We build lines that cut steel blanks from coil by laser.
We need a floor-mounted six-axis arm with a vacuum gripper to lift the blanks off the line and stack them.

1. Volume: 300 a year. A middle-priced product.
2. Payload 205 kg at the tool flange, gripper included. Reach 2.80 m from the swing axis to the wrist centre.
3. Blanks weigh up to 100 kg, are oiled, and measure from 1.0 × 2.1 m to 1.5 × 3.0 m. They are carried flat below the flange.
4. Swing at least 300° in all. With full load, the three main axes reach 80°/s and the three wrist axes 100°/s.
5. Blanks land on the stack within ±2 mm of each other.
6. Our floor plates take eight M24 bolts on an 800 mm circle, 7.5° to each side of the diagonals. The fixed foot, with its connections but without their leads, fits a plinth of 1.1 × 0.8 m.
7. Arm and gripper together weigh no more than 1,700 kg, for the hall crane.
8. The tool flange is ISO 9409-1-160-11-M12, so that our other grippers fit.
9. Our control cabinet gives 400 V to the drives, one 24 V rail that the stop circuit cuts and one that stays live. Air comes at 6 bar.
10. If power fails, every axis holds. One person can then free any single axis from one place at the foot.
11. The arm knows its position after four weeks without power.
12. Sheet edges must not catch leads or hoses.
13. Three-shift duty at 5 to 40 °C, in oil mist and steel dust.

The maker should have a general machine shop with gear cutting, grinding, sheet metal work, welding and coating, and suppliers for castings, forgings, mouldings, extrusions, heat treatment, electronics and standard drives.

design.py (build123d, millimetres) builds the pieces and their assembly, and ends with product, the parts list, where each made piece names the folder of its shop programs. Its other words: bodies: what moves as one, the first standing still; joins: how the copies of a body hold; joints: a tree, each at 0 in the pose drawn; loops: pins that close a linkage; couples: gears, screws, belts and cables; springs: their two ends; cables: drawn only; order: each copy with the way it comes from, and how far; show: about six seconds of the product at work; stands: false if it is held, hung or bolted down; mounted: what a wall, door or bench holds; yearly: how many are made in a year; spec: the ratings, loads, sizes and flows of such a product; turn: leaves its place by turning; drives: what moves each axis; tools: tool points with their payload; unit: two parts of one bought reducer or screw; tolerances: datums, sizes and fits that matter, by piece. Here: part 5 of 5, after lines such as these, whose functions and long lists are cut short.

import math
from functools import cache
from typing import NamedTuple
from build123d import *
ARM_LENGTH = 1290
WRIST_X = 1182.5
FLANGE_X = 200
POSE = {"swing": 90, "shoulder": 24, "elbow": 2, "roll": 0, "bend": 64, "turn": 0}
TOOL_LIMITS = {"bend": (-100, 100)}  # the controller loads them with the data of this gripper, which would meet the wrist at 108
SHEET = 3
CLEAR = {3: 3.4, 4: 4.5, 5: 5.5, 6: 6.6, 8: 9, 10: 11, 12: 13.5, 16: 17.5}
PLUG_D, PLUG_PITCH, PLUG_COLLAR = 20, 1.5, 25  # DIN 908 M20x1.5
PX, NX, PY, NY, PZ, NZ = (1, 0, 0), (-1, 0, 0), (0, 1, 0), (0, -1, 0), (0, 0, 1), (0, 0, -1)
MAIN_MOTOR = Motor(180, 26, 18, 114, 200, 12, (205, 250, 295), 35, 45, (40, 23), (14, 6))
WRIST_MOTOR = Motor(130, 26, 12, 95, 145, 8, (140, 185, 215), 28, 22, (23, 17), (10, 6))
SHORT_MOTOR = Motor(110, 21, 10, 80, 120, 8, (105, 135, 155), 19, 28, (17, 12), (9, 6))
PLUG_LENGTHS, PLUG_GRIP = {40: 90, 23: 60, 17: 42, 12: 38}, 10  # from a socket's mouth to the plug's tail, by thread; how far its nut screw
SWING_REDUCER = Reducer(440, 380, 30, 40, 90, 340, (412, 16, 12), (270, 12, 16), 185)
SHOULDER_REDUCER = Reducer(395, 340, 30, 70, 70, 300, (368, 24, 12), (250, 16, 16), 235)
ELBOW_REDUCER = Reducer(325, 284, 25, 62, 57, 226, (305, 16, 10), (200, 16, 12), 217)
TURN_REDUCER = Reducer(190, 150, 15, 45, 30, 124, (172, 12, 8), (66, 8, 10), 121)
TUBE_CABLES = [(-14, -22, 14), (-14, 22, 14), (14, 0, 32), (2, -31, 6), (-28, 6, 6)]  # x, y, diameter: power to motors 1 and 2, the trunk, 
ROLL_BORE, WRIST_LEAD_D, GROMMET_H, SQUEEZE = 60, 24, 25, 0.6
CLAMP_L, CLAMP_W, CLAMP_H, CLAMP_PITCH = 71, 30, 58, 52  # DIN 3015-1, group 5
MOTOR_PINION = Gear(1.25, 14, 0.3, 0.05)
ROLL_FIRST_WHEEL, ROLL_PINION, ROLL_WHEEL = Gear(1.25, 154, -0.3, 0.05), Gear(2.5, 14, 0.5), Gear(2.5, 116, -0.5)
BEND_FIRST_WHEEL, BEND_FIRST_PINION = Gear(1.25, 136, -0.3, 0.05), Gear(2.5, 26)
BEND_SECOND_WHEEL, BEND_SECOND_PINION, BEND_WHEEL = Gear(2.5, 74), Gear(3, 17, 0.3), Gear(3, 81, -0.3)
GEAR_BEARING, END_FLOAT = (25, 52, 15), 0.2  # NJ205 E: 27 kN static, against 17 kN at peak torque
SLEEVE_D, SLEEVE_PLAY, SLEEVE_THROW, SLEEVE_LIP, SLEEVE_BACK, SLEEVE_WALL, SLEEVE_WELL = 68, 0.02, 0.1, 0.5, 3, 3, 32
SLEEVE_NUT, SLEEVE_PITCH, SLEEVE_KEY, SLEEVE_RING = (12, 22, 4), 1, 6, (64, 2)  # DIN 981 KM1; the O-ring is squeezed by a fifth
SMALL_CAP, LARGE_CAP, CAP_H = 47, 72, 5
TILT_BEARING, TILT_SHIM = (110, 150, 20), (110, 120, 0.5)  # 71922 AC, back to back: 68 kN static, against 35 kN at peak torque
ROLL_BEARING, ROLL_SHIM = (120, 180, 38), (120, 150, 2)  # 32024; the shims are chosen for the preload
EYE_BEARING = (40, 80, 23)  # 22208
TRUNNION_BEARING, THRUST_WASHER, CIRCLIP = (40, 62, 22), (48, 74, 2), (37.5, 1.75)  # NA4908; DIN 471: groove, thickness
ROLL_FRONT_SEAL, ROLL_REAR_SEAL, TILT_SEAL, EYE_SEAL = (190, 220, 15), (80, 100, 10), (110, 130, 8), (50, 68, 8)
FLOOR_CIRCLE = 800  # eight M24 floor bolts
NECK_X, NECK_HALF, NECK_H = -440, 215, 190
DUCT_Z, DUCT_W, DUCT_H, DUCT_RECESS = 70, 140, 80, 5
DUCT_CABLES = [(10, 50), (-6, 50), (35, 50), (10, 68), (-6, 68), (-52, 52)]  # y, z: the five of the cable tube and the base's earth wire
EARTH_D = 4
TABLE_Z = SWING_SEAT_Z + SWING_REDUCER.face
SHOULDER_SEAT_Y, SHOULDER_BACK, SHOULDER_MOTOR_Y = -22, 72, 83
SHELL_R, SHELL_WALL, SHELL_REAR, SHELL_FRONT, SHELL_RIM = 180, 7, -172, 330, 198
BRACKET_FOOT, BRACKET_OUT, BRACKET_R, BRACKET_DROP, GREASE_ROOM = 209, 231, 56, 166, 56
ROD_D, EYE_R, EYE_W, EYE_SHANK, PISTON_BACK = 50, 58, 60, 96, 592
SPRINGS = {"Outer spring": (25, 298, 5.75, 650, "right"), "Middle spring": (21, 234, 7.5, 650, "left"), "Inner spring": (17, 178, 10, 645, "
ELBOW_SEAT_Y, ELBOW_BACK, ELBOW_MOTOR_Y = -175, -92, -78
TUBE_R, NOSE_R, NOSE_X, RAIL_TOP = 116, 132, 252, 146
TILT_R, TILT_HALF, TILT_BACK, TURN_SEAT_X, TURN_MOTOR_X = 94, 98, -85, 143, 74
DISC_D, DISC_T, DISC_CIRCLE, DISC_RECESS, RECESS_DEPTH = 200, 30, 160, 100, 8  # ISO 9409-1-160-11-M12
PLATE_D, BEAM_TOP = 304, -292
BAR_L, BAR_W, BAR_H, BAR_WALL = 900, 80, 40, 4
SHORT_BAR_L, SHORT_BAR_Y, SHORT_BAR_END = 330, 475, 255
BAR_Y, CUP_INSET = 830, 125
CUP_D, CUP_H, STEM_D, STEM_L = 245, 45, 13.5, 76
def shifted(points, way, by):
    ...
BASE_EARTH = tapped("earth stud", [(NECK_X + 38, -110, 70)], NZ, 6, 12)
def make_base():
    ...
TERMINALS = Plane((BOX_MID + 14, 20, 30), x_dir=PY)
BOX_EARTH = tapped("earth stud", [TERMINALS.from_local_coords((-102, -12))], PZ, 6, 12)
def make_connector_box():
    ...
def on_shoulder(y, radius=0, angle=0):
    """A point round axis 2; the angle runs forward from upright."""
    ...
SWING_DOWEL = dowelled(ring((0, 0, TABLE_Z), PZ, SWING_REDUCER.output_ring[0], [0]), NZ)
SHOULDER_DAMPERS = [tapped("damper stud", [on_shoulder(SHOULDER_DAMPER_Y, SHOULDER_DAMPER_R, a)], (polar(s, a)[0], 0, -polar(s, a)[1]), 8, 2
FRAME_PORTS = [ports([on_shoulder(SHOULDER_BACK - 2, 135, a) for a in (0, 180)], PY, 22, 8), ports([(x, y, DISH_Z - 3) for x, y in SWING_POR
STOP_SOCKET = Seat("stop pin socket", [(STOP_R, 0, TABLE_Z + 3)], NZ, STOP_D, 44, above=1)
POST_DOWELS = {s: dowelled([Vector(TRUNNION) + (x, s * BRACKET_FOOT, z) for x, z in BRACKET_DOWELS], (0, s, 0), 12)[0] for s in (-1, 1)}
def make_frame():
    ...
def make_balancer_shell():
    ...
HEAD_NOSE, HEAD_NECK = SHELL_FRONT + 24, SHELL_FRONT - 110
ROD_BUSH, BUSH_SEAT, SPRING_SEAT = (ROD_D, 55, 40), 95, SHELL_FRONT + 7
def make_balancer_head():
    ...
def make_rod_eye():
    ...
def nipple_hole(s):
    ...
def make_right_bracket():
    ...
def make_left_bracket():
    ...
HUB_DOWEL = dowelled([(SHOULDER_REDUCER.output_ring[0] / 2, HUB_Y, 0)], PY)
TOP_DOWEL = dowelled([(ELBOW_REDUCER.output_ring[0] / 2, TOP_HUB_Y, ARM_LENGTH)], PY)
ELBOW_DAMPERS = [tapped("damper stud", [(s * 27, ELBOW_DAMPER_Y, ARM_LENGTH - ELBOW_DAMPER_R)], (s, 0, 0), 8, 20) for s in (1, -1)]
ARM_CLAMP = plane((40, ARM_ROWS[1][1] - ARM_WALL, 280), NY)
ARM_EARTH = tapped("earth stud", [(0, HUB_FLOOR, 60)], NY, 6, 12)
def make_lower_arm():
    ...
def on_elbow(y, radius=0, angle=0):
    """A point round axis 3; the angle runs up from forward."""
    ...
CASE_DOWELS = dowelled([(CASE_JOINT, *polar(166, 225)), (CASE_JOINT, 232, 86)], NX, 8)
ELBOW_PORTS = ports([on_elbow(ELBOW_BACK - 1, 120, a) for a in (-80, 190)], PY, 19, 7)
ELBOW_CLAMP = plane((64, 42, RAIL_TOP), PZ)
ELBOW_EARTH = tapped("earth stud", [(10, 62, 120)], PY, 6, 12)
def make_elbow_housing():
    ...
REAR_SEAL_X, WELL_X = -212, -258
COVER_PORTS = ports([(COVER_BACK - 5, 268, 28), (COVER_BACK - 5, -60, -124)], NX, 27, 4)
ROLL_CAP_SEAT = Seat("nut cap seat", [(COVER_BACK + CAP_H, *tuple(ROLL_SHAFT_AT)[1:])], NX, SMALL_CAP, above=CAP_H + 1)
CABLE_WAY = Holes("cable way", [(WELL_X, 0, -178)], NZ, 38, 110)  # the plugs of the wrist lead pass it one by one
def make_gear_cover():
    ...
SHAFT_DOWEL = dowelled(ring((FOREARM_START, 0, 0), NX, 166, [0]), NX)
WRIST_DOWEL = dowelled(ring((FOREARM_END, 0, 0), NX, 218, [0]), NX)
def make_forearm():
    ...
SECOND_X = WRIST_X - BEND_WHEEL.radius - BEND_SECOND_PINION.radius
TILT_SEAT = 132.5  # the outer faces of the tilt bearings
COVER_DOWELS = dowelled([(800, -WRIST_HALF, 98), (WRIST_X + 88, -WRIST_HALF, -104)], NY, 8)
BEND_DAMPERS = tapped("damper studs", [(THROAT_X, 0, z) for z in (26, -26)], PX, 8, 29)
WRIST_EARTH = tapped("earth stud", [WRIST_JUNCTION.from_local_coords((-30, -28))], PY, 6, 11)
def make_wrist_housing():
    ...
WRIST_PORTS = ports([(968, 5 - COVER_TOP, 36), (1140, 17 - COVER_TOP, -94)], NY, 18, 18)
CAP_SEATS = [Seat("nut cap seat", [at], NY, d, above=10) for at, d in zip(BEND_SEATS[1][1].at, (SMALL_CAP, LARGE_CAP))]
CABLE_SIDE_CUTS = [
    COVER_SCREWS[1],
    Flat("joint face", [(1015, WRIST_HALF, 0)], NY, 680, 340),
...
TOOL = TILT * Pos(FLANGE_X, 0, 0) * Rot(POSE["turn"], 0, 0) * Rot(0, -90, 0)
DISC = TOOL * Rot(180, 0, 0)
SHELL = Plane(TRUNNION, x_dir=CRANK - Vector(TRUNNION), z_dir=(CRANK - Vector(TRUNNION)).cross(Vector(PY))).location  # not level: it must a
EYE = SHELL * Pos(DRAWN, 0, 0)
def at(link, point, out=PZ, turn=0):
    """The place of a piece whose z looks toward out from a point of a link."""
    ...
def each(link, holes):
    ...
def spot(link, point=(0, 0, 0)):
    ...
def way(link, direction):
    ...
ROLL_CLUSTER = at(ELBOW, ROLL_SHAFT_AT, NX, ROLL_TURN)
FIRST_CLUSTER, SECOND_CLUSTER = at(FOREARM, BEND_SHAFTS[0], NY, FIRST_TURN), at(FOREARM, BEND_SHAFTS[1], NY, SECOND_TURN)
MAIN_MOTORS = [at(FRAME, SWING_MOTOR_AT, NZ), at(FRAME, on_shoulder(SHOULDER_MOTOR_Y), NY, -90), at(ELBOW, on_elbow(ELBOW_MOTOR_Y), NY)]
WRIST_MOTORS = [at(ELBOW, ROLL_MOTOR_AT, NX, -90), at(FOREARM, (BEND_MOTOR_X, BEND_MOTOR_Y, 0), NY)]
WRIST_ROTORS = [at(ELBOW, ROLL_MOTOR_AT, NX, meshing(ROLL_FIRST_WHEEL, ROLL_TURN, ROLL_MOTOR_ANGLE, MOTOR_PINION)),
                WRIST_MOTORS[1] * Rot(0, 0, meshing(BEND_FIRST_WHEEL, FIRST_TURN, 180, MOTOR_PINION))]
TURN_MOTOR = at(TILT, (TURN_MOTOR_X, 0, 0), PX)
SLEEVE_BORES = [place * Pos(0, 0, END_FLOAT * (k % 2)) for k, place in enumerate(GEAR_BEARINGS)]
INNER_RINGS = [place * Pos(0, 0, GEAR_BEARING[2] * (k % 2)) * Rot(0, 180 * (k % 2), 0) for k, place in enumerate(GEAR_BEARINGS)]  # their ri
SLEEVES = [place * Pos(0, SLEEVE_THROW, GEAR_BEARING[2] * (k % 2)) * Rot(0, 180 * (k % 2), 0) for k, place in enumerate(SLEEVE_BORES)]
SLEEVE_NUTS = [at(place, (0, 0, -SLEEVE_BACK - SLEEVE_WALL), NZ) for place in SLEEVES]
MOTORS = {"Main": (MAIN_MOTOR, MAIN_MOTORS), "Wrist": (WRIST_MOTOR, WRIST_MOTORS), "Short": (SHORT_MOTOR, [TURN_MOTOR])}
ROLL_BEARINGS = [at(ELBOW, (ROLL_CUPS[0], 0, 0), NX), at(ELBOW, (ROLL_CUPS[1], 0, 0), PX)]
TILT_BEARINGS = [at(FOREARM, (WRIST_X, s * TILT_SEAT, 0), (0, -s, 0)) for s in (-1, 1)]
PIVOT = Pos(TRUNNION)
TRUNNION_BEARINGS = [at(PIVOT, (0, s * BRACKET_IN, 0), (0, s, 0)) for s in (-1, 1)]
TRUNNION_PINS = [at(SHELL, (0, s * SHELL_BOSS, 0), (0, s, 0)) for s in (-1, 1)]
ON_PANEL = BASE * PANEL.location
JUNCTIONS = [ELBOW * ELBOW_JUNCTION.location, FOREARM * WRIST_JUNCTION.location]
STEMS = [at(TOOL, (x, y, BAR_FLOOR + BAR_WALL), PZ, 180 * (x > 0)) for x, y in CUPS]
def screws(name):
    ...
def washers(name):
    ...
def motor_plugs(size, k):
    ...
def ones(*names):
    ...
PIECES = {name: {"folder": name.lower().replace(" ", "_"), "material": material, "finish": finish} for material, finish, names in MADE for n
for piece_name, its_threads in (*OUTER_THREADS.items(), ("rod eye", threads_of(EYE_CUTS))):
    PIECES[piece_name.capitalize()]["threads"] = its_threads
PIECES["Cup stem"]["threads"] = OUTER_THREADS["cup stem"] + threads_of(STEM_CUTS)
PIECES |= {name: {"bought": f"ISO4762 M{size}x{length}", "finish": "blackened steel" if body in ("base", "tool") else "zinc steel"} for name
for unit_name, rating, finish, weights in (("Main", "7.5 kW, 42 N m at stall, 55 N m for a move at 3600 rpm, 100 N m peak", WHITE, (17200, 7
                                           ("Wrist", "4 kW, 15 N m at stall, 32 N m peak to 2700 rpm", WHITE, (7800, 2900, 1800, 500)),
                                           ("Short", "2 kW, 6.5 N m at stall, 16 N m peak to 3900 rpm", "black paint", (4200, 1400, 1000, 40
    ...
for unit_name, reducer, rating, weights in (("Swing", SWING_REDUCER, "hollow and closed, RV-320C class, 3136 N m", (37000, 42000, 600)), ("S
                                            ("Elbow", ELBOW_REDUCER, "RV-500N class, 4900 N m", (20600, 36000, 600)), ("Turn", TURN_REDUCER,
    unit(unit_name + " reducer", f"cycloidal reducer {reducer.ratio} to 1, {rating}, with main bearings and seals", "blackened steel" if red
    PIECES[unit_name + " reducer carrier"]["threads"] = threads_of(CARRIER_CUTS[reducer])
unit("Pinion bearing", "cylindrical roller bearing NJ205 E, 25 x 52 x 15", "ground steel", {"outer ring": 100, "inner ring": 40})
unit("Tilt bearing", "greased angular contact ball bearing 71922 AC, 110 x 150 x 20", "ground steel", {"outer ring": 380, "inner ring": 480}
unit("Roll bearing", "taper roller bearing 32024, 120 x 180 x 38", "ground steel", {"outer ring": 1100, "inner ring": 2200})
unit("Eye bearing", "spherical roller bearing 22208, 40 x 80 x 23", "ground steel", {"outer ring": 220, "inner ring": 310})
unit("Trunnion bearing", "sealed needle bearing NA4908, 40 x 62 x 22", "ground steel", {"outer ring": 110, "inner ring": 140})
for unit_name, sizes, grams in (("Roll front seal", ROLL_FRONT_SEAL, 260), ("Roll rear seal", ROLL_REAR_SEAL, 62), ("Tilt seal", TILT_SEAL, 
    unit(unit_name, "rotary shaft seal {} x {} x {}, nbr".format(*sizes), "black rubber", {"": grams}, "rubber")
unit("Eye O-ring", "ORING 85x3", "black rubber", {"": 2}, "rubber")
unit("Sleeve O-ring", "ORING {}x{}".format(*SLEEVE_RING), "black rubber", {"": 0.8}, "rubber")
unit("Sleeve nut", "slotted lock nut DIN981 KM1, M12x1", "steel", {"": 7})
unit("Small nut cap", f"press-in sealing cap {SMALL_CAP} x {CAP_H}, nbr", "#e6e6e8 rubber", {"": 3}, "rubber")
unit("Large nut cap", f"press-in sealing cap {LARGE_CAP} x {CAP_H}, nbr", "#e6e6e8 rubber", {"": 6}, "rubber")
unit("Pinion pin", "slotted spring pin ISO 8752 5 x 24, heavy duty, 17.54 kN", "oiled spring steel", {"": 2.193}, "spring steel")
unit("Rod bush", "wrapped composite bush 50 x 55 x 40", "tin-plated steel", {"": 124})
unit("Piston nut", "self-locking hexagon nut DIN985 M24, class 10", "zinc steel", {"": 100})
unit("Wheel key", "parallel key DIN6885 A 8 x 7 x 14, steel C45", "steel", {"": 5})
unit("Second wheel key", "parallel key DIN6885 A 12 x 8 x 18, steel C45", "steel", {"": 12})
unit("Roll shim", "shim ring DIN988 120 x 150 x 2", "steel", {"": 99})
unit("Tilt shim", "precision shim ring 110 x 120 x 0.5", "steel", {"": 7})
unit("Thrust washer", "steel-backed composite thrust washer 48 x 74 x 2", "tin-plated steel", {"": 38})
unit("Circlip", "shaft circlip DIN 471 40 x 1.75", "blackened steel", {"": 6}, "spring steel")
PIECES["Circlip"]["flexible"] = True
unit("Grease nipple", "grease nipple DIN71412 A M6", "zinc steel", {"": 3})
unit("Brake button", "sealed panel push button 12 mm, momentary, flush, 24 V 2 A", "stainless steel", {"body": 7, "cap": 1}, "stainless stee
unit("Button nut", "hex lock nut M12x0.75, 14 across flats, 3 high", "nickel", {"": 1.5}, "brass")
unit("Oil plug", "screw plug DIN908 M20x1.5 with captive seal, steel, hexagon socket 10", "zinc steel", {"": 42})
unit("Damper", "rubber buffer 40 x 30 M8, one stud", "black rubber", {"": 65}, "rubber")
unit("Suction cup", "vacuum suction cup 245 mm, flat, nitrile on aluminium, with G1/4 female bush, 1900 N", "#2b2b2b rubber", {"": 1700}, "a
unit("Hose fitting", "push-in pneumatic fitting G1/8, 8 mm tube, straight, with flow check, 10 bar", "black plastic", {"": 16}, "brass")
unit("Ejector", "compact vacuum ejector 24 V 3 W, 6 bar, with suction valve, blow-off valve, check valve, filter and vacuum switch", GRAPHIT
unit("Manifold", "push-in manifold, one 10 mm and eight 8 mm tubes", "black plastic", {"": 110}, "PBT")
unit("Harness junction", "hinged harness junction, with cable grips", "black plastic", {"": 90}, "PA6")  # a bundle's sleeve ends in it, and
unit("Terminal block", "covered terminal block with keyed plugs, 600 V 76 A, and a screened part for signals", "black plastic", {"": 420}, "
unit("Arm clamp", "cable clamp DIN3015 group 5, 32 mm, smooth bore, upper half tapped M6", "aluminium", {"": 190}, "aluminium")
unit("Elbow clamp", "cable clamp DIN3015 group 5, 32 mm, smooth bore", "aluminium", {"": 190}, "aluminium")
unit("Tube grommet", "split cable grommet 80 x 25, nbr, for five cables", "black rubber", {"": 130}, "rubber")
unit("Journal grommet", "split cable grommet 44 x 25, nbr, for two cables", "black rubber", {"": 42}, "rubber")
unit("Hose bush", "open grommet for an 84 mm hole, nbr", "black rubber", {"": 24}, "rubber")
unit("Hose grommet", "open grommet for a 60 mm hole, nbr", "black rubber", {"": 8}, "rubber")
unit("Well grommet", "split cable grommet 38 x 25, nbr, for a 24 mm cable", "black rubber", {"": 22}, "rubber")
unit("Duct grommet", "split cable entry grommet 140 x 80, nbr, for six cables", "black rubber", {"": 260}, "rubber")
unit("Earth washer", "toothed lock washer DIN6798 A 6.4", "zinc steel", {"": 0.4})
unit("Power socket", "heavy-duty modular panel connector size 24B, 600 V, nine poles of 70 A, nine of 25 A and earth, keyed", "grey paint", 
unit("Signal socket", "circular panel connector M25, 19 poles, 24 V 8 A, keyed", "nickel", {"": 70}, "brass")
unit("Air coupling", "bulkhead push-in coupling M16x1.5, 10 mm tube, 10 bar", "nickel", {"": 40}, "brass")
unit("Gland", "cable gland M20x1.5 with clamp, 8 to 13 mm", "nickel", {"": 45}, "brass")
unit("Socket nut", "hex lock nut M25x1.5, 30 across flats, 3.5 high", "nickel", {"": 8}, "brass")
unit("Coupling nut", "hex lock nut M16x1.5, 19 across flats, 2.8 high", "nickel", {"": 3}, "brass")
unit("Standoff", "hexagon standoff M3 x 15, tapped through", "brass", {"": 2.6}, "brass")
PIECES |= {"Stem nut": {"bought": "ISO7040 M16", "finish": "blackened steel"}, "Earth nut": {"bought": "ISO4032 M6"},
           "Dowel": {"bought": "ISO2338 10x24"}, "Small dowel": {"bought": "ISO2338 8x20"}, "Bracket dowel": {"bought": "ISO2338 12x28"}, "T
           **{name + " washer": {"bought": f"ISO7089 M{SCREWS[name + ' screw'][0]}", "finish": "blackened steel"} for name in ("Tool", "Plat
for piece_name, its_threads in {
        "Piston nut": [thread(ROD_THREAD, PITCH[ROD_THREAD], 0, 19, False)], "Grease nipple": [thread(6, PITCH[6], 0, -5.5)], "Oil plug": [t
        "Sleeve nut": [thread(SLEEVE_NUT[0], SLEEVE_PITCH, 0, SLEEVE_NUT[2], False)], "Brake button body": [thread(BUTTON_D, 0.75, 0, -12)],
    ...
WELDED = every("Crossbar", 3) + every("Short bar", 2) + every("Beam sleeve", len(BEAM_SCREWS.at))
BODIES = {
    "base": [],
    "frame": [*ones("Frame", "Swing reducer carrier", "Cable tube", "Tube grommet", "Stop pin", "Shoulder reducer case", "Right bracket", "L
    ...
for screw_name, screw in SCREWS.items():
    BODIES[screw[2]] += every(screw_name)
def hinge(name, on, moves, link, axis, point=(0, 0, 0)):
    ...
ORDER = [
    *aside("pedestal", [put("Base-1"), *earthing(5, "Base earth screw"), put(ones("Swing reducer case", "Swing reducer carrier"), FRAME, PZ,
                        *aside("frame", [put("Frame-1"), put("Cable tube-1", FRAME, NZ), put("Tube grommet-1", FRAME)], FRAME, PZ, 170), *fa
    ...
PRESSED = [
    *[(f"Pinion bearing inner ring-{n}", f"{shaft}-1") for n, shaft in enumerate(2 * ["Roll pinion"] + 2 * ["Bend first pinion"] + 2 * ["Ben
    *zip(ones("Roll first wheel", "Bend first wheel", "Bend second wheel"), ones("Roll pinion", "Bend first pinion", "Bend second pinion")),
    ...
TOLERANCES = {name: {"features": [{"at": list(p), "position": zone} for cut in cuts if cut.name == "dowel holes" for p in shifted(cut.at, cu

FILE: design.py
def cable(d, finish, *legs):
    """A cable along legs (body, link, corners), bent round each corner as widely as its straights allow, or by the corner's fourth number."""
    bodies, corners, radii = zip(*[(body, Vector(spot(link, p[:3])), (*p, 10 * d)[3]) for body, link, *points in legs for p in points])
    runs = [b - a for a, b in zip(corners, corners[1:])]
    share = [0, *(math.tan(math.radians(a.get_angle(b)) / 2) for a, b in zip(runs, runs[1:])), 0]
    room = [(run.length - 2) / (a + b) for run, a, b in zip(runs, share, share[1:])]
    through = [(bodies[0], corners[0], runs[0])]
    for k in range(1, len(runs)):
        before, after, radius = runs[k - 1].normalized(), runs[k].normalized(), min(room[k - 1], room[k], radii[k])
        crown = (after - before).normalized() * radius * (math.hypot(1, share[k]) - 1)
        bend = [(-before * radius * share[k], before), *[(crown, before + after)] * (share[k] > 0.5), (after * radius * share[k], after)]
        through += [(bodies[k], corners[k] + offset, heading) for offset, heading in bend]
    through.append((bodies[-1], corners[-1], runs[-1]))
    return {"d": d, "finish": finish, "through": [[body, [round(v, 3) for v in p], [round(v, 5) for v in heading.normalized()]] for body, p, heading in through]}


LEAD, HOSE, EARTH = "black rubber", "black plastic", "#7fa32b plastic"


def in_box(d, finish, *points):
    return cable(d, finish, ("base", ON_PANEL, *points))


def over_plug(place, plug, deep):
    """The way straight down on to a board's plug."""
    u, v, _ = spot(place, plug)
    return [(u, v, -deep), (u, v, -STANDOFF_H - BOARD_T)]


def onto(stud, high):
    """The way straight down on to the head of an earth screw."""
    return [tuple(shifted(stud.at, stud.out, by)[0]) for by in (high, 7)]


def up_the_tube(k, loop, top, *legs):
    """From the terminal block through the duct, round a slack loop in the base and up the cable tube: over a metre between its two grommets takes the twist of axis 1."""
    (x, y, d), (lane, z) = TUBE_CABLES[k], DUCT_CABLES[k]
    return cable(d, LEAD, ("base", BASE, (-475, lane, z), (-310, lane, z), *[(u, v, z) for u, v in loop], (x, y, z, 3.05 * d)), ("frame", BASE, (x, y, top, 100)), *legs)


def clamped(body, place, *corners):
    """Straight through a clamp, between two corners (y, radius)."""
    return body, place, *[(0, y, CLAMP_H / 2, radius) for y, radius in corners]


def into_plug(body, size, n, k, run, *radius):
    """The last straight of a lead, into the power (0) or the resolver plug (1) of a motor."""
    motor, places = MOTORS[size]
    tail = PLUG_LENGTHS[motor.sockets[k]]
    return body, places[n - 1] * sockets(motor)[k].location, (0, 0, tail + run, *radius), (0, 0, tail - 1)


def coiled(y, z, radius, quarters):
    """A spiral hose beside axis 6: it pays out two metres as the gripper turns."""
    return [(10 * k + 10, y + radius * (1, -1, -1, 1)[k % 4], z + radius * (1, 1, -1, -1)[k % 4], radius) for k in range(quarters)]


def suction_hose(x, y):
    """From the manifold down the hose way, along the beam and out through the channel to a stem."""
    side, end, port = math.copysign(1, x), math.copysign(1, y), BAR_FLOOR + BAR_WALL + STEM_PORT
    lane = 9 * side * (abs(y) < BAR_Y or side != end)
    down = 14 * end * bool(y)
    along = [(lane, down, BEAM_TOP - 24), (lane, y - 41 * end, BEAM_TOP - 24), (lane, y + 26 * end, port - 8), (90 * side, y + 16 * end, port - 4)] if y else [(lane, 0, port)]
    return cable(8, HOSE, ("tool", TOOL, (50, 2.4 * down + 1.3 * lane, BEAM_TOP + 44), (lane, down, BEAM_TOP + 44), *(along[:3] if abs(x) < CUP_X else along), (x - 33 * side, y, port)))


# The trunk and the wrist lead are bundles of shielded power and resolver leads and the air hose, and the spiral hose carries the ejector's wires; each is drawn as one
CABLES = [
    *[in_box(motor.leads[0], LEAD, (u, POWER_AT[1] + row, -13), (u, POWER_AT[1] + row, -deep), (-28, 28 + 1.2 * row, -deep))
      for row, motors in ((-9, 3 * [MAIN_MOTOR]), (9, [WRIST_MOTOR, WRIST_MOTOR, SHORT_MOTOR])) for motor, u, deep in zip(motors, (-175, -150, -125), (103, 87, 71))],
    in_box(EARTH_D, EARTH, (-190, -22, -13), (-190, -22, -40), (*EARTH_AT, -40), (*EARTH_AT, -6)),
    in_box(EARTH_D, EARTH, (*EARTH_AT, -6), (*EARTH_AT, -70), (BOX_EARTH.at[0].Y, 44, -99), (BOX_EARTH.at[0].Y, 63, -99)),
    cable(EARTH_D, EARTH, ("base", BASE, *onto(BOX_EARTH, 22)[::-1], (BOX_EARTH.at[0].X, *DUCT_CABLES[-1]), (-370, *DUCT_CABLES[-1]), *onto(BASE_EARTH, 40))),
    *[in_box(3, LEAD, (u, v, SHEET - BUTTON_L), (u, v, -40), *over_plug(BRAKE_PLACE, BRAKE_PLUGS[2], 40)) for u, v in BUTTONS],
    in_box(5, LEAD, (*SIGNAL_AT, -11), (*SIGNAL_AT, -55), *over_plug(BRAKE_PLACE, BRAKE_PLUGS[0], 55)),
    in_box(5, LEAD, (*SIGNAL_AT, -11), (*SIGNAL_AT, -70), *over_plug(MEASURE_PLACE, MEASURE_PLUGS[0], 70)),
    in_box(6, LEAD, *over_plug(BRAKE_PLACE, BRAKE_PLUGS[1], 45)[::-1], (0, 49, -65)),
    in_box(8, LEAD, *over_plug(MEASURE_PLACE, MEASURE_PLUGS[1], 41)[::-1], (150, 24, -52), (130, 36, -104), (68, 36, -98)),
    in_box(5, LEAD, (*SIGNAL_AT, -11), (*SIGNAL_AT, -100), (0, 10, -100)),
    in_box(10, HOSE, (*AIR_AT, -11), (*AIR_AT, -87), (20, 10, -87)),
    up_the_tube(0, [(-140, -214), (52, -247), (132, -168)], 385, ("frame", FRAME, (30, 62, 450), (130, 103, 540)), into_plug("frame", "Main", 1, 0, 65)),
    up_the_tube(3, [(-140, -214), (52, -247), (132, -168)], 385, ("frame", FRAME, (10, 12, 470), (60, 140, 520), (110, 145, 600)), into_plug("frame", "Main", 1, 1, 80)),
    up_the_tube(1, [(-175, -240), (60, -272), (170, -162)], 385, ("frame", FRAME, (50, 130, 420)), into_plug("frame", "Main", 2, 0, 110)),
    up_the_tube(4, [(-175, -240), (60, -272), (170, -162)], 375, ("frame", FRAME, (20, 45, 380), (32, 140, 402)), into_plug("frame", "Main", 2, 1, 150)),
    up_the_tube(2, [(-130, 235), (212, 235), (212, 0)], 430, ("frame", FRAME, (110, -250, 435), (290, -345, 560), (310, -335, 740)),
                ("lower arm", ARM, (25, -282, 70)), clamped("lower arm", ARM * ARM_CLAMP.location, (-42, 110), (70, 200)), ("lower arm", ARM, (50, -305, 620), (15, -313, 1000), (15, -313, ARM_LENGTH - 65)),
                ("elbow housing", ELBOW, on_elbow(-400, 45, 60), on_elbow(-380, 235, 35), on_elbow(-185, 250, 37)),
                clamped("elbow housing", ELBOW * ELBOW_CLAMP.location, (-194, 160), (143, 97)), ("elbow housing", ELBOW, (90, 141, 32))),
    cable(EARTH_D, EARTH, ("lower arm", ARM, (22, -221, 255), (0, -240, 190), *onto(ARM_EARTH, 120))),
    cable(EARTH_D, EARTH, ("elbow housing", ELBOW, (68, 130, 32), (10, 130, 120), (10, 69, 120))),
    *[cable(d, LEAD, ("elbow housing", ELBOW, (125, 142, z), (x, 150, z)), into_plug("elbow housing", "Main", 3, k, run))
      for k, (d, x, z, run) in enumerate(zip(MAIN_MOTOR.leads, (200, 220), (0, 20), (65, 125)))],
    *[cable(d, LEAD, ("elbow housing", ELBOW, (x, 156, 8)), into_plug("elbow housing", "Wrist", 1, k, 85)) for k, (d, x) in enumerate(zip(WRIST_MOTOR.leads, (116, 76)))],
    cable(WRIST_LEAD_D, LEAD, ("elbow housing", ELBOW, (64, 143, 0), (-106, 156, -20), (-106, 135, -252), (WELL_X, 0, -256, 73), (WELL_X, 0, 0, 73), (-150, 0, 0)),
          ("forearm", FOREARM, (560, 0, 0), (650, 0, 0), (735, 0, 82), (901, 6, 82), (891, 157, 48, 73), (SECOND_X - 30, 141, 10))),
    *[cable(d, LEAD, ("forearm", FOREARM, (SECOND_X - 30, y, -12), (975, y, -12)), into_plug("forearm", "Wrist", 2, k, 36)) for k, (d, y) in enumerate(zip(WRIST_MOTOR.leads, (143, 129)))],
    cable(EARTH_D, EARTH, ("forearm", FOREARM, (SECOND_X + 10, 142, 21), (SECOND_X + 10, 150, 52), *onto(WRIST_EARTH, 31))),
    *[cable(d, LEAD, ("forearm", FOREARM, (SECOND_X + 32, 146, z), (WRIST_X - r + 25, 156, r), (WRIST_X + r, 158, r), (WRIST_X + r, 160, -r), (WRIST_X + 85 - r, 166, -r)), into_plug("tilt housing", "Short", 1, k, run, 34))
      for k, (d, z, r, run) in enumerate(zip(SHORT_MOTOR.leads, (2, 16), (85, 97), (64, 66)))],
    cable(12, HOSE, ("forearm", FOREARM, (SECOND_X + 30, 138, -14), (1120, 140, -30, 42), (1120, 288, -30)), ("tilt housing", TILT, *coiled(250, 230, 39, 34)),
          ("tool", TOOL, (0, 162, -146), (-174, 162, -146), (-174, 106, -146))),
    cable(10, HOSE, ("tool", TOOL, (-197, 62, -160), (-240, 62, -160), (-240, *INLET[1:]), (-20, *INLET[1:]), (60, 0, BEAM_TOP + PLATE_FLOOR + 34))),
    *[suction_hose(x, y) for x, y in CUPS],
]

if __name__ == "__main__":
    stem, cup, fitting, crossbar, short_bar = make_cup_stem(), make_suction_cup(), make_hose_fitting(), make_crossbar(), make_short_bar()
    pinion, junction, stem_nut, standoff = make_motor_pinion(), make_harness_junction(), locking_nut(STEM_THREAD, 24, 14.8, 19.6), nut(3, 5.5, STANDOFF_H)
    hose_grommet, gland, earth_washer = make_hose_grommet(), bulkhead(PLUG_D, 23, 22, 13, 10), sleeve(11, 6.4, 0, EARTH_WASHER, 1)
    (button_body, button_cap), button_nut = push_button(), nut(BUTTON_D, 14, 3)
    eccentric, circlip, nipple, pinion_pin = make_eccentric_sleeve(), make_circlip(), make_grease_nipple(), make_spring_pin_pin()
    sleeve_ring, sleeve_nut, small_cap, beam_sleeve = o_ring(*SLEEVE_RING), make_sleeve_nut(), nut_cap(SMALL_CAP), make_beam_sleeve()
    assembly = Compound(children=[
        BASE * make_base(),  # Base
        BASE * make_connector_box(),  # Connector box
        BASE * LID_PLACE.location * make_box_lid(),  # Box lid
        ON_PANEL * make_connector_panel(),  # Connector panel
        ON_PANEL * MEASURE_PLACE * make_measurement_board(),  # Measurement board
        ON_PANEL * BRAKE_PLACE * make_brake_release_board(),  # Brake release board
        *[ON_PANEL * Pos(u, v, -STANDOFF_H) * standoff for u, v in POSTS],  # Standoff
        ON_PANEL * Pos(*POWER_AT, SHEET) * make_power_socket(),  # Power socket
        ON_PANEL * Pos(*SIGNAL_AT, SHEET) * bulkhead(SIGNAL_D, 30, 24, 18),  # Signal socket
        ON_PANEL * Pos(*SIGNAL_AT, -3.5) * nut(SIGNAL_D, 30, 3.5),  # Socket nut
        ON_PANEL * Pos(*AIR_AT, SHEET) * bulkhead(AIR_D, 21, 20, 10),  # Air coupling
        ON_PANEL * Pos(*AIR_AT, -2.8) * nut(AIR_D, 19, 2.8),  # Coupling nut
        *[place * earth_washer for place in (ON_PANEL * Pos(*EARTH_AT, SHEET), *each(ELBOW, ELBOW_EARTH), *each(FOREARM, WRIST_EARTH), *each(BASE, BOX_EARTH), *each(BASE, BASE_EARTH), *each(ARM, ARM_EARTH))],  # Earth washer
        ON_PANEL * Pos(*EARTH_AT, SHEET + EARTH_WASHER) * nut(6, 10, 5.2),  # Earth nut
        BASE * TERMINALS.location * make_terminal_block(),  # Terminal block
        *[place * junction for place in JUNCTIONS],  # Harness junction
        *[ON_PANEL * Pos(u, v, SHEET) * button_body for u, v in BUTTONS],  # Brake button body
        *[ON_PANEL * Pos(u, v, SHEET) * button_cap for u, v in BUTTONS],  # Brake button cap
        *[ON_PANEL * Pos(u, v, -3) * button_nut for u, v in BUTTONS],  # Button nut
        at(BASE, (NECK_X - DUCT_RECESS, 0, DUCT_Z), NX) * make_duct_grommet(),  # Duct grommet
        BASE * SWING_PLACE.location * cycloid(SWING_REDUCER)[0],  # Swing reducer case
        FRAME * SWING_PLACE.location * cycloid(SWING_REDUCER)[1],  # Swing reducer carrier
        MAIN_MOTORS[0] * input_gear(MAIN_MOTOR, 50, 95),  # Swing reducer input gear
        FRAME * make_frame(),  # Frame
        at(FRAME, (0, 0, TABLE_Z)) * make_cable_tube(),  # Cable tube
        at(BASE, (0, 0, TABLE_Z)) * make_tube_grommet(),  # Tube grommet
        each(FRAME, STOP_SOCKET)[0] * make_stop_pin(),  # Stop pin
        *[place * servo(MAIN_MOTOR)[0] for place in MAIN_MOTORS],  # Main motor stator
        *[place * servo(MAIN_MOTOR)[1] for place in MAIN_MOTORS],  # Main motor rotor
        *[place * servo(MAIN_MOTOR)[2] for place in MAIN_MOTORS],  # Main motor brake
        *[place * servo(MAIN_MOTOR)[3] for place in MAIN_MOTORS],  # Main motor resolver
        *motor_plugs("Main", 0),  # Main power plug
        *motor_plugs("Main", 1),  # Main resolver plug
        at(FRAME, on_shoulder(SHOULDER_SEAT_Y), NY) * cycloid(SHOULDER_REDUCER)[0],  # Shoulder reducer case
        at(ARM, (0, SHOULDER_SEAT_Y, 0), NY) * cycloid(SHOULDER_REDUCER)[1],  # Shoulder reducer carrier
        MAIN_MOTORS[1] * input_gear(MAIN_MOTOR, 50, 108),  # Shoulder reducer input gear
        PIVOT * make_right_bracket(),  # Right bracket
        PIVOT * make_left_bracket(),  # Left bracket
        *[place * bearing(*TRUNNION_BEARING)[0] for place in TRUNNION_BEARINGS],  # Trunnion bearing outer ring
        *[place * bearing(*TRUNNION_BEARING)[1] for place in TRUNNION_BEARINGS],  # Trunnion bearing inner ring
        *[at(PIVOT, (0, s * (BRACKET_OUT - 9), 0), (0, s, 0)) * make_trunnion_cap() for s in (-1, 1)],  # Trunnion cap
        *[place * make_trunnion_pin() for place in TRUNNION_PINS],  # Trunnion pin
        *[place * shim(*THRUST_WASHER) for place in TRUNNION_PINS],  # Thrust washer
        *[place * Pos(0, 0, CIRCLIP_Z + 0.1) * circlip for place in TRUNNION_PINS],  # Circlip
        *[each(PIVOT, nipple_hole(s))[0] * nipple for s in (-1, 1)],  # Grease nipple
        SHELL * make_balancer_shell(),  # Balancer shell
        SHELL * make_balancer_head(),  # Balancer head
        SHELL * REAR_COVER_PLACE.location * make_rear_cover(),  # Rear cover
        *[at(SHELL, (x, 0, 0), out) * sleeve(ROD_BUSH[1], ROD_D, 0, ROD_BUSH[2]) for x, out in ((HEAD_NOSE - BUSH_SEAT, PX), (HEAD_NOSE, NX))],  # Rod bush
        at(EYE, (-PISTON_BACK, 0, 0), PX) * make_outer_spring(),  # Outer spring
        at(EYE, (-PISTON_BACK, 0, 0), PX) * make_middle_spring(),  # Middle spring
        at(EYE, (-PISTON_BACK, 0, 0), PX) * make_inner_spring(),  # Inner spring
        at(EYE, (-PISTON_BACK, 0, 0), PX) * make_core_spring(),  # Core spring
        at(EYE, (-PISTON_BACK, 0, 0), PX) * make_piston(),  # Piston
        at(EYE, (-PISTON_BACK, 0, 0), PX) * make_piston_rod(),  # Piston rod
        at(EYE, (NUT_SEAT - PISTON_BACK, 0, 0), NX) * locking_nut(ROD_THREAD, 36, 19, 24),  # Piston nut
        EYE * make_rod_eye(),  # Rod eye
        at(EYE, (0, -EYE_BEARING[2] / 2, 0), PY) * bearing(*EYE_BEARING)[0],  # Eye bearing outer ring
        at(EYE, (0, -EYE_BEARING[2] / 2, 0), PY) * bearing(*EYE_BEARING)[1],  # Eye bearing inner ring
        at(EYE, (0, -EYE_BEARING[2] / 2, 0), NY) * make_eye_cover(),  # Eye cover
        at(EYE, (0, -EYE_BEARING[2] / 2 - 9, 0), NY) * o_ring(85, 3),  # Eye O-ring
        *[at(EYE, (0, s * (EYE_W / 2 - 1), 0), (0, -s, 0)) * lip_seal(*EYE_SEAL) for s in (-1, 1)],  # Eye seal
        *[at(EYE, (0, s * EYE_BEARING[2] / 2, 0), (0, s, 0)) * make_eye_spacer() for s in (-1, 1)],  # Eye spacer
        ARM * PIN_PLACE.location * make_crank_pin(),  # Crank pin
        ARM * make_lower_arm(),  # Lower arm
        ARM * LOBE_PLACE.location * make_hub_cover(),  # Hub cover
        ARM * ARM_CLAMP.location * harness_clamp(6),  # Arm clamp
        at(ELBOW, on_elbow(ELBOW_SEAT_Y), NY) * cycloid(ELBOW_REDUCER)[0],  # Elbow reducer case
        at(ARM, (0, ELBOW_SEAT_Y, ARM_LENGTH), NY) * cycloid(ELBOW_REDUCER)[1],  # Elbow reducer carrier
        MAIN_MOTORS[2] * input_gear(MAIN_MOTOR, 50, 108),  # Elbow reducer input gear
        ELBOW * make_elbow_housing(),  # Elbow housing
        ELBOW * make_gear_cover(),  # Gear cover
        ELBOW * CAP_PLACE.location * make_well_cap(),  # Well cap
        each(ELBOW, CABLE_WAY)[0] * sleeve(CABLE_WAY.d + SQUEEZE, WRIST_LEAD_D, -GROMMET_H - 9, -9, 1),  # Well grommet
        ELBOW * ELBOW_CLAMP.location * harness_clamp(CLEAR[6]),  # Elbow clamp
        *[place * servo(WRIST_MOTOR)[0] for place in WRIST_MOTORS],  # Wrist motor stator
        *[place * servo(WRIST_MOTOR)[1] for place in WRIST_ROTORS],  # Wrist motor rotor
        *[place * servo(WRIST_MOTOR)[2] for place in WRIST_MOTORS],  # Wrist motor brake
        *[place * servo(WRIST_MOTOR)[3] for place in WRIST_MOTORS],  # Wrist motor resolver
        *motor_plugs("Wrist", 0),  # Wrist power plug
        *motor_plugs("Wrist", 1),  # Wrist resolver plug
        *[place * pinion for place in WRIST_ROTORS],  # Motor pinion

        *[each(place, CROSS_HOLE)[0] * Location((0, 0, (SPRING_PIN_L - PINION_SHANK) / 2), 90) * pinion_pin for place in WRIST_ROTORS],  # Pinion pin
        ROLL_CLUSTER * make_roll_pinion(),  # Roll pinion
        ROLL_CLUSTER * Pos(0, 0, 2) * make_roll_first_wheel(),  # Roll first wheel
        FIRST_CLUSTER * make_bend_first_pinion(),  # Bend first pinion
        FIRST_CLUSTER * Pos(0, 0, 2) * make_bend_first_wheel(),  # Bend first wheel
        SECOND_CLUSTER * make_bend_second_pinion(),  # Bend second pinion
        SECOND_CLUSTER * Pos(0, 0, SECOND_WHEEL_Z) * make_bend_second_wheel(),  # Bend second wheel
        *[each(cluster, FIRST_KEYWAY)[0] * Rot(0, 0, 90) * parallel_key(*FIRST_KEY) for cluster in (ROLL_CLUSTER, FIRST_CLUSTER)],  # Wheel key
        each(SECOND_CLUSTER, SECOND_KEYWAY)[0] * Rot(0, 0, 90) * parallel_key(*SECOND_KEY),  # Second wheel key
        *[place * roller_bearing(*GEAR_BEARING)[0] for place in SLEEVE_BORES],  # Pinion bearing outer ring
        *[place * roller_bearing(*GEAR_BEARING)[1] for place in INNER_RINGS],  # Pinion bearing inner ring
        *[place * eccentric for place in SLEEVES],  # Eccentric sleeve
        *[place * Pos(0, 0, 1.3 - SLEEVE_BACK) * sleeve_ring for place in SLEEVES],  # Sleeve O-ring
        *[place * sleeve_nut for place in SLEEVE_NUTS],  # Sleeve nut
        *[place * small_cap for place in each(ELBOW, ROLL_CAP_SEAT) + each(FOREARM, CAP_SEATS[0])],  # Small nut cap
        each(FOREARM, CAP_SEATS[1])[0] * nut_cap(LARGE_CAP),  # Large nut cap
        *[place * bearing(*ROLL_BEARING, True)[0] for place in ROLL_BEARINGS],  # Roll bearing outer ring
        *[place * bearing(*ROLL_BEARING, True)[1] for place in ROLL_BEARINGS],  # Roll bearing inner ring
        at(ELBOW, (NOSE_X - 1, 0, 0), NX) * lip_seal(*ROLL_FRONT_SEAL),  # Roll front seal
        at(ELBOW, (REAR_SEAL_X - ROLL_REAR_SEAL[2], 0, 0), PX) * lip_seal(*ROLL_REAR_SEAL),  # Roll rear seal
        FOREARM * ON_X.location * make_roll_shaft(),  # Roll shaft
        at(FOREARM, (REAR_CONE, 0, 0), NX) * shim(*ROLL_SHIM),  # Roll shim
        FOREARM * ROLL_WHEEL_PLACE.location * make_roll_wheel(),  # Roll wheel
        FOREARM * make_forearm(),  # Forearm
        FOREARM * HATCH_PLACE.location * make_forearm_hatch(),  # Forearm hatch
        FOREARM * make_wrist_housing(),  # Wrist housing
        FOREARM * make_wrist_gear_cover(),  # Wrist gear cover
        FOREARM * make_wrist_cable_cover(),  # Wrist cable cover
        *[place * gland for place in each(FOREARM, CABLE_SIDE_CUTS[-1]) + each(TOOL, SPACER_CUTS[-1])],  # Gland
        *[place * bearing(*TILT_BEARING)[0] for place in TILT_BEARINGS],  # Tilt bearing outer ring
        *[place * bearing(*TILT_BEARING)[1] for place in TILT_BEARINGS],  # Tilt bearing inner ring
        *[at(FOREARM, (WRIST_X, s * (TILT_SEAT - TILT_BEARING[2] - TILT_SEAL[2] - 0.5), 0), (0, s, 0)) * lip_seal(*TILT_SEAL) for s in (-1, 1)],  # Tilt seal
        *[at(TILT, (0, s * TILT_SEAT, 0), (0, s, 0)) * shim(*TILT_SHIM) for s in (-1, 1)],  # Tilt shim
        TILT * JOURNAL_PLACE[-1].location * make_bend_wheel(),  # Bend wheel
        *[TILT * JOURNAL_PLACE[s].location * make_tilt_journal() for s in (-1, 1)],  # Tilt journal
        TILT * make_tilt_housing(),  # Tilt housing
        TILT * TILT_LID_PLACE.location * make_tilt_lid(),  # Tilt lid
        TURN_MOTOR * servo(SHORT_MOTOR)[0],  # Short motor stator
        TURN_MOTOR * servo(SHORT_MOTOR)[1],  # Short motor rotor
        TURN_MOTOR * servo(SHORT_MOTOR)[2],  # Short motor brake
        TURN_MOTOR * servo(SHORT_MOTOR)[3],  # Short motor resolver
        *motor_plugs("Short", 0),  # Short power plug
        *motor_plugs("Short", 1),  # Short resolver plug
        at(TURN_MOTOR, (TILT_HALF + JOURNAL_GRIP[1] - GROMMET_H - 1, 0, -TURN_MOTOR_X), PX) * make_journal_grommet(),  # Journal grommet
        TURN_MOTOR * input_gear(SHORT_MOTOR, 30, 68),  # Turn reducer input gear
        at(TILT, (TURN_SEAT_X, 0, 0), PX) * cycloid(TURN_REDUCER)[0],  # Turn reducer case
        at(TOOL, (0, 0, FLANGE_X - TURN_SEAT_X), NZ) * cycloid(TURN_REDUCER)[1],  # Turn reducer carrier
        DISC * make_tool_disc(),  # Tool disc
        TOOL * make_tool_spacer(),  # Tool spacer
        TOOL * make_round_plate(),  # Round plate
        TOOL * EJECTOR.location * make_ejector(),  # Ejector
        TOOL * MANIFOLD.location * make_manifold(),  # Manifold
        TOOL * Pos(0, 0, BEAM_TOP) * make_main_beam(),  # Main beam
        *[TOOL * Pos(x, y, BEAM_TOP) * beam_sleeve for x, y, _ in BEAM_SCREWS.at],  # Beam sleeve
        TOOL * Pos(0, 0, BEAM_TOP) * sleeve(HOSE_WAY + SQUEEZE, HOSE_WAY - 8, -8, 10, 1),  # Hose bush
        *[place * hose_grommet for place in each(TOOL * Pos(0, 0, BEAM_TOP), OUTLETS)],  # Hose grommet
        *[TOOL * Pos(0, y, BAR_FLOOR) * crossbar for y in (-BAR_Y, 0, BAR_Y)],  # Crossbar
        *[TOOL * Rot(0, 0, turn) * Pos(0, SHORT_BAR_Y, BAR_FLOOR) * short_bar for turn in (180, 0)],  # Short bar
        *[place * stem for place in STEMS],  # Cup stem
        *[at(place, (0, 0, -BAR_WALL), NZ) * stem_nut for place in STEMS],  # Stem nut
        *[place * Pos(0, 0, -STEM_L) * cup for place in STEMS],  # Suction cup
        *[each(place, STEM_CUTS[1])[0] * fitting for place in STEMS],  # Hose fitting
        *[place * make_damper() for link, sets in ((FRAME, SHOULDER_DAMPERS), (ARM, ELBOW_DAMPERS), (FOREARM, [BEND_DAMPERS])) for holes in sets for place in each(link, holes)],  # Damper
        *[place * make_oil_plug() for link, sets in ((FRAME, FRAME_PORTS), (ELBOW, [ELBOW_PORTS, COVER_PORTS]), (FOREARM, [WRIST_PORTS]), (TILT, TILT_PORTS)) for holes in sets for place in each(link, holes)],  # Oil plug
        *[place * Pos(0, 0, -12) * dowel(10) for link, pair in ((FRAME, SWING_DOWEL), (ARM, HUB_DOWEL), (ARM, TOP_DOWEL), (FOREARM, SHAFT_DOWEL), (FOREARM, WRIST_DOWEL), (TILT, JOURNAL_DOWELS), (TILT, WHEEL_DOWELS), (FOREARM, ROLL_DOWELS)) for place in each(link, pair[0])],  # Dowel
        *[place * Pos(0, 0, -10) * dowel(8) for link, pair in ((ELBOW, CASE_DOWELS), (FOREARM, COVER_DOWELS), (DISC, DISC_DOWEL), (TOOL, PLATE_DOWEL), (TOOL, BEAM_DOWELS)) for place in each(link, pair[0])],  # Small dowel
        each(TOOL, TOOL_DOWEL[0])[0] * Pos(0, 0, -14) * dowel(12),  # Tool dowel
        *[place * Pos(0, 0, -14) * dowel(12) for holes in POST_DOWELS.values() for place in each(FRAME, holes)],  # Bracket dowel
        *screws("Box screw"),  # Box screw
        *screws("Lid screw"),  # Lid screw
        *screws("Panel screw"),  # Panel screw
        *screws("Standoff screw"),  # Standoff screw
        *screws("Board screw"),  # Board screw
        *screws("Socket screw"),  # Socket screw
        *screws("Earth screw"),  # Earth screw
        *screws("Box earth screw"),  # Box earth screw
        *screws("Base earth screw"),  # Base earth screw
        *screws("Terminal block screw"),  # Terminal block screw
        *screws("Calibration screw"),  # Calibration screw
        *screws("Swing case screw"),  # Swing case screw
        *screws("Table screw"),  # Table screw
        *screws("Stop screw"),  # Stop screw
        *screws("Swing drive screw"),  # Swing drive screw
        *screws("Shoulder drive screw"),  # Shoulder drive screw
        *screws("Shoulder case screw"),  # Shoulder case screw
        *screws("Right bracket screw"),  # Right bracket screw
        *screws("Left bracket screw"),  # Left bracket screw
        *screws("Head screw"),  # Head screw
        *screws("Rear cover screw"),  # Rear cover screw
        *screws("Grease screw"),  # Grease screw
        *screws("Shoulder hub screw"),  # Shoulder hub screw
        *screws("Elbow hub screw"),  # Elbow hub screw
        *screws("Hub cover screw"),  # Hub cover screw
        *screws("Arm clamp screw"),  # Arm clamp screw
        *screws("Arm earth screw"),  # Arm earth screw
        *screws("Pin screw"),  # Pin screw
        *screws("Elbow case screw"),  # Elbow case screw
        *screws("Elbow drive screw"),  # Elbow drive screw
        *screws("Roll drive screw"),  # Roll drive screw
        *screws("Gear cover screw"),  # Gear cover screw
        *screws("Lug screw"),  # Lug screw
        *screws("Elbow clamp screw"),  # Elbow clamp screw
        *screws("Elbow earth screw"),  # Elbow earth screw
        *screws("Cap screw"),  # Cap screw
        *screws("Elbow junction screw"),  # Elbow junction screw
        *screws("Shaft screw"),  # Shaft screw
        *screws("Roll wheel screw"),  # Roll wheel screw
        *screws("Throat screw"),  # Throat screw
        *screws("Wrist screw"),  # Wrist screw
        *screws("Hatch screw"),  # Hatch screw
        *screws("Right cover screw"),  # Right cover screw
        *screws("Left cover screw"),  # Left cover screw
        *screws("Bend drive screw"),  # Bend drive screw
        *screws("Wrist junction screw"),  # Wrist junction screw
        *screws("Wrist earth screw"),  # Wrist earth screw
        *screws("Bend wheel screw"),  # Bend wheel screw
        *screws("Journal screw"),  # Journal screw
        *screws("Turn case screw"),  # Turn case screw
        *screws("Turn drive screw"),  # Turn drive screw
        *screws("Tilt lid screw"),  # Tilt lid screw
        *screws("Disc screw"),  # Disc screw
        *screws("Tool screw"),  # Tool screw
        *washers("Tool screw"),  # Tool washer
        *screws("Plate screw"),  # Plate screw
        *washers("Plate screw"),  # Plate washer
        *screws("Beam screw"),  # Beam screw
        *washers("Beam screw"),  # Beam washer
        *screws("Ejector screw"),  # Ejector screw
        *screws("Manifold screw"),  # Manifold screw
    ])

product = {
    "name": "Six-axis arm, 205 kg at 2.80 m, with vacuum gripper",
    "yearly": 300,
    "pieces": PIECES,
    "bodies": BODIES,
    "joins": [[a, b, "press"] for a, b in PRESSED] + [[bar, "Main beam-1", "weld"] for bar in WELDED],  # MAG fillets
    "tolerances": TOLERANCES,
    "joints": [
        hinge("swing", "base", "frame", FRAME, PZ, (0, 0, TABLE_Z)),
        hinge("shoulder", "frame", "lower arm", ARM, PY),
        hinge("elbow", "lower arm", "elbow housing", ARM, PY, (0, ELBOW_SEAT_Y, ARM_LENGTH)),
        hinge("roll", "elbow housing", "forearm", ELBOW, PX),
        hinge("bend", "forearm", "tilt housing", TILT, PY),
        hinge("turn", "tilt housing", "tool", TILT, PX, (TURN_SEAT_X, 0, 0)),
        *[hinge(name, on, name, place, axis) for name, on, place, axis in (
            ("swing rotor", "frame", MAIN_MOTORS[0], NZ), ("shoulder rotor", "frame", MAIN_MOTORS[1], NZ), ("elbow rotor", "elbow housing", MAIN_MOTORS[2], NZ),
            ("roll cluster", "elbow housing", ROLL_CLUSTER, NZ), ("roll rotor", "elbow housing", WRIST_MOTORS[0], NZ),
            ("bend second cluster", "forearm", SECOND_CLUSTER, NZ), ("bend first cluster", "forearm", FIRST_CLUSTER, NZ), ("bend rotor", "forearm", WRIST_MOTORS[1], NZ),
            ("turn rotor", "tilt housing", TURN_MOTOR, PZ))],
        hinge("trunnions", "frame", "balancer", SHELL, PY),
        {"name": "rod", "type": "slide", "on": "balancer", "moves": "rod", "at": spot(SHELL, (SHELL_FRONT, 0, 0)), "axis": way(SHELL, PX), "range": [-11.1, 200]},  # as the crank pin draws it
    ],
    "loops": [{"between": ["rod", "lower arm"], "at": spot(EYE), "axis": list(PY)}],
    "couples": [
        *[{"follows": axis + " rotor", "drive": axis, "ratio": ratio, "between": ones(f"{axis.capitalize()} reducer input gear", f"{axis.capitalize()} reducer carrier"), "unit": True}
          for axis, ratio in (("swing", SWING_REDUCER.ratio), ("shoulder", SHOULDER_REDUCER.ratio), ("elbow", -ELBOW_REDUCER.ratio), ("turn", TURN_REDUCER.ratio))],
        *[{"follows": follows, "drive": drive, "ratio": -wheel.teeth / pinion.teeth, "between": between} for follows, drive, pinion, wheel, *between in (
            ("roll cluster", "roll", ROLL_PINION, ROLL_WHEEL, "Roll pinion-1", "Roll wheel-1"),
            ("roll rotor", "roll cluster", MOTOR_PINION, ROLL_FIRST_WHEEL, "Motor pinion-1", "Roll first wheel-1"),
            ("bend second cluster", "bend", BEND_SECOND_PINION, BEND_WHEEL, "Bend second pinion-1", "Bend wheel-1"),
            ("bend first cluster", "bend second cluster", BEND_FIRST_PINION, BEND_SECOND_WHEEL, "Bend first pinion-1", "Bend second wheel-1"),
            ("bend rotor", "bend first cluster", MOTOR_PINION, BEND_FIRST_WHEEL, "Motor pinion-2", "Bend first wheel-1"))],
    ],
    "springs": [{"copy": copy, "from": ["rod", spot(EYE, (-PISTON_BACK, 0, 0))], "to": ["balancer", spot(SHELL, (SPRING_SEAT, 0, 0))]} for copy in ones(*SPRINGS)],
    # With 205 kg hanging under the disc, as blanks are carried, the shoulder holds 6675 N m at most, after its balancer, and the elbow 4050: 80 and 52% of their motors' stall torque.
    # Lifting that at 90 degrees a second asks 33 N m at 3525 rpm of the shoulder's motor, which gives 55.
    "drives": [{"joint": axis, "by": [f"{size} motor stator-{n}", f"{size} motor rotor-{n}"], "rated": rated, "peak": peak, "speed": speed, "brake": True} for axis, size, n, rated, peak, speed in (
        ("swing", "Main", 1, 3100, 7800, 100), ("shoulder", "Main", 2, 6990, 17500, 90), ("elbow", "Main", 3, 4900, 12250, 90),
        ("roll", "Wrist", 1, 1280, 2600, 170), ("bend", "Wrist", 2, 1300, 2600, 120), ("turn", "Short", 1, 630, 1500, 190))],
    "tools": [{"on": "Tool disc-1", "at": spot(TOOL), "payload_kg": 205, "limits": {name: [limit - POSE[name] for limit in limits] for name, limits in TOOL_LIMITS.items()}}],  # the gripper's own 85 kg count toward it, which leaves 120 kg of sheet
    # Supply, from the cabinet, which fuses each rail, and whose two-channel stop circuit cuts the drives and the brakes' release rail:
    #   400 V from the six drives, 28 A (67 A peak) on 4 mm2 for axes 1 to 3, 8 A (17 A) on 1.5 for 4 and 5, 5 A (12 A) on 1 for 6: power socket, terminal block, each motor's power lead and plug
    #   earth: power socket to the earth screws of panel, box, base, lower arm, elbow and wrist, and through each power lead to the casting that its motor is bolted to.
    #     Lid and panel lie with bare rims on the box's milled faces
    #   24 V 6 A release rail for the six brakes: signal socket, brake release board (a diode and a 33 V clamp for each coil), terminal block, each motor's power lead
    #   24 V 6 A service rail, which the stop circuit leaves on, or a battery on the same pins: signal socket, brake release board, one button for each brake; it feeds the measurement board too
    #   24 V 0.3 A for the measurement board, which excites the six resolvers at 10 kHz, reads sine and cosine together, and goes on counting turns on its cells: signal socket; RS-485 back.
    #     Each resolver has a shielded lead and a plug of its own, with the motor's PTC loop, from the screened part of the terminal block
    #   24 V 0.2 A for the ejector, an output each for its suction and its blow-off valve, and the vacuum switch's signal, with air at 6 bar: signal socket and air coupling, the harness, the loop at the wrist
    "cables": CABLES,
    "order": ORDER,
    "show": [{"move": {"shoulder": 22, "elbow": 2, "bend": -24}, "seconds": 1}, {"move": {"shoulder": -14, "elbow": -10, "bend": 24}, "seconds": 1},
             {"move": {"swing": -175, "turn": -90}, "seconds": 2}, {"move": {"shoulder": 24, "elbow": 4, "bend": -28}, "seconds": 1},
             {"move": {"swing": -90, "shoulder": -10, "elbow": -20, "roll": 90, "bend": -50}, "seconds": 1.3},
             {"move": {"swing": 0, "shoulder": 0, "elbow": 0, "roll": 0, "bend": 0, "turn": 0}, "seconds": 1.3}],
    "stands": False,
    "mounted": ["Base-1"],
    "spec": {"grams": 1300000 + 85000,
             "mates": [["Tool disc-1", f"PCD {DISC_CIRCLE}"], ["Base-1", f"PCD {FLOOR_CIRCLE}"]],
             "flows": [{"of": "air", "bar": 0.8, "in": spot(STEMS[0], (0, 0, -STEM_L - 26)), "out": spot(STEMS[0], (STEM_HEAD, 0, STEM_PORT)), "bore": 5}]},  # vacuum, from a cup to its hose
}
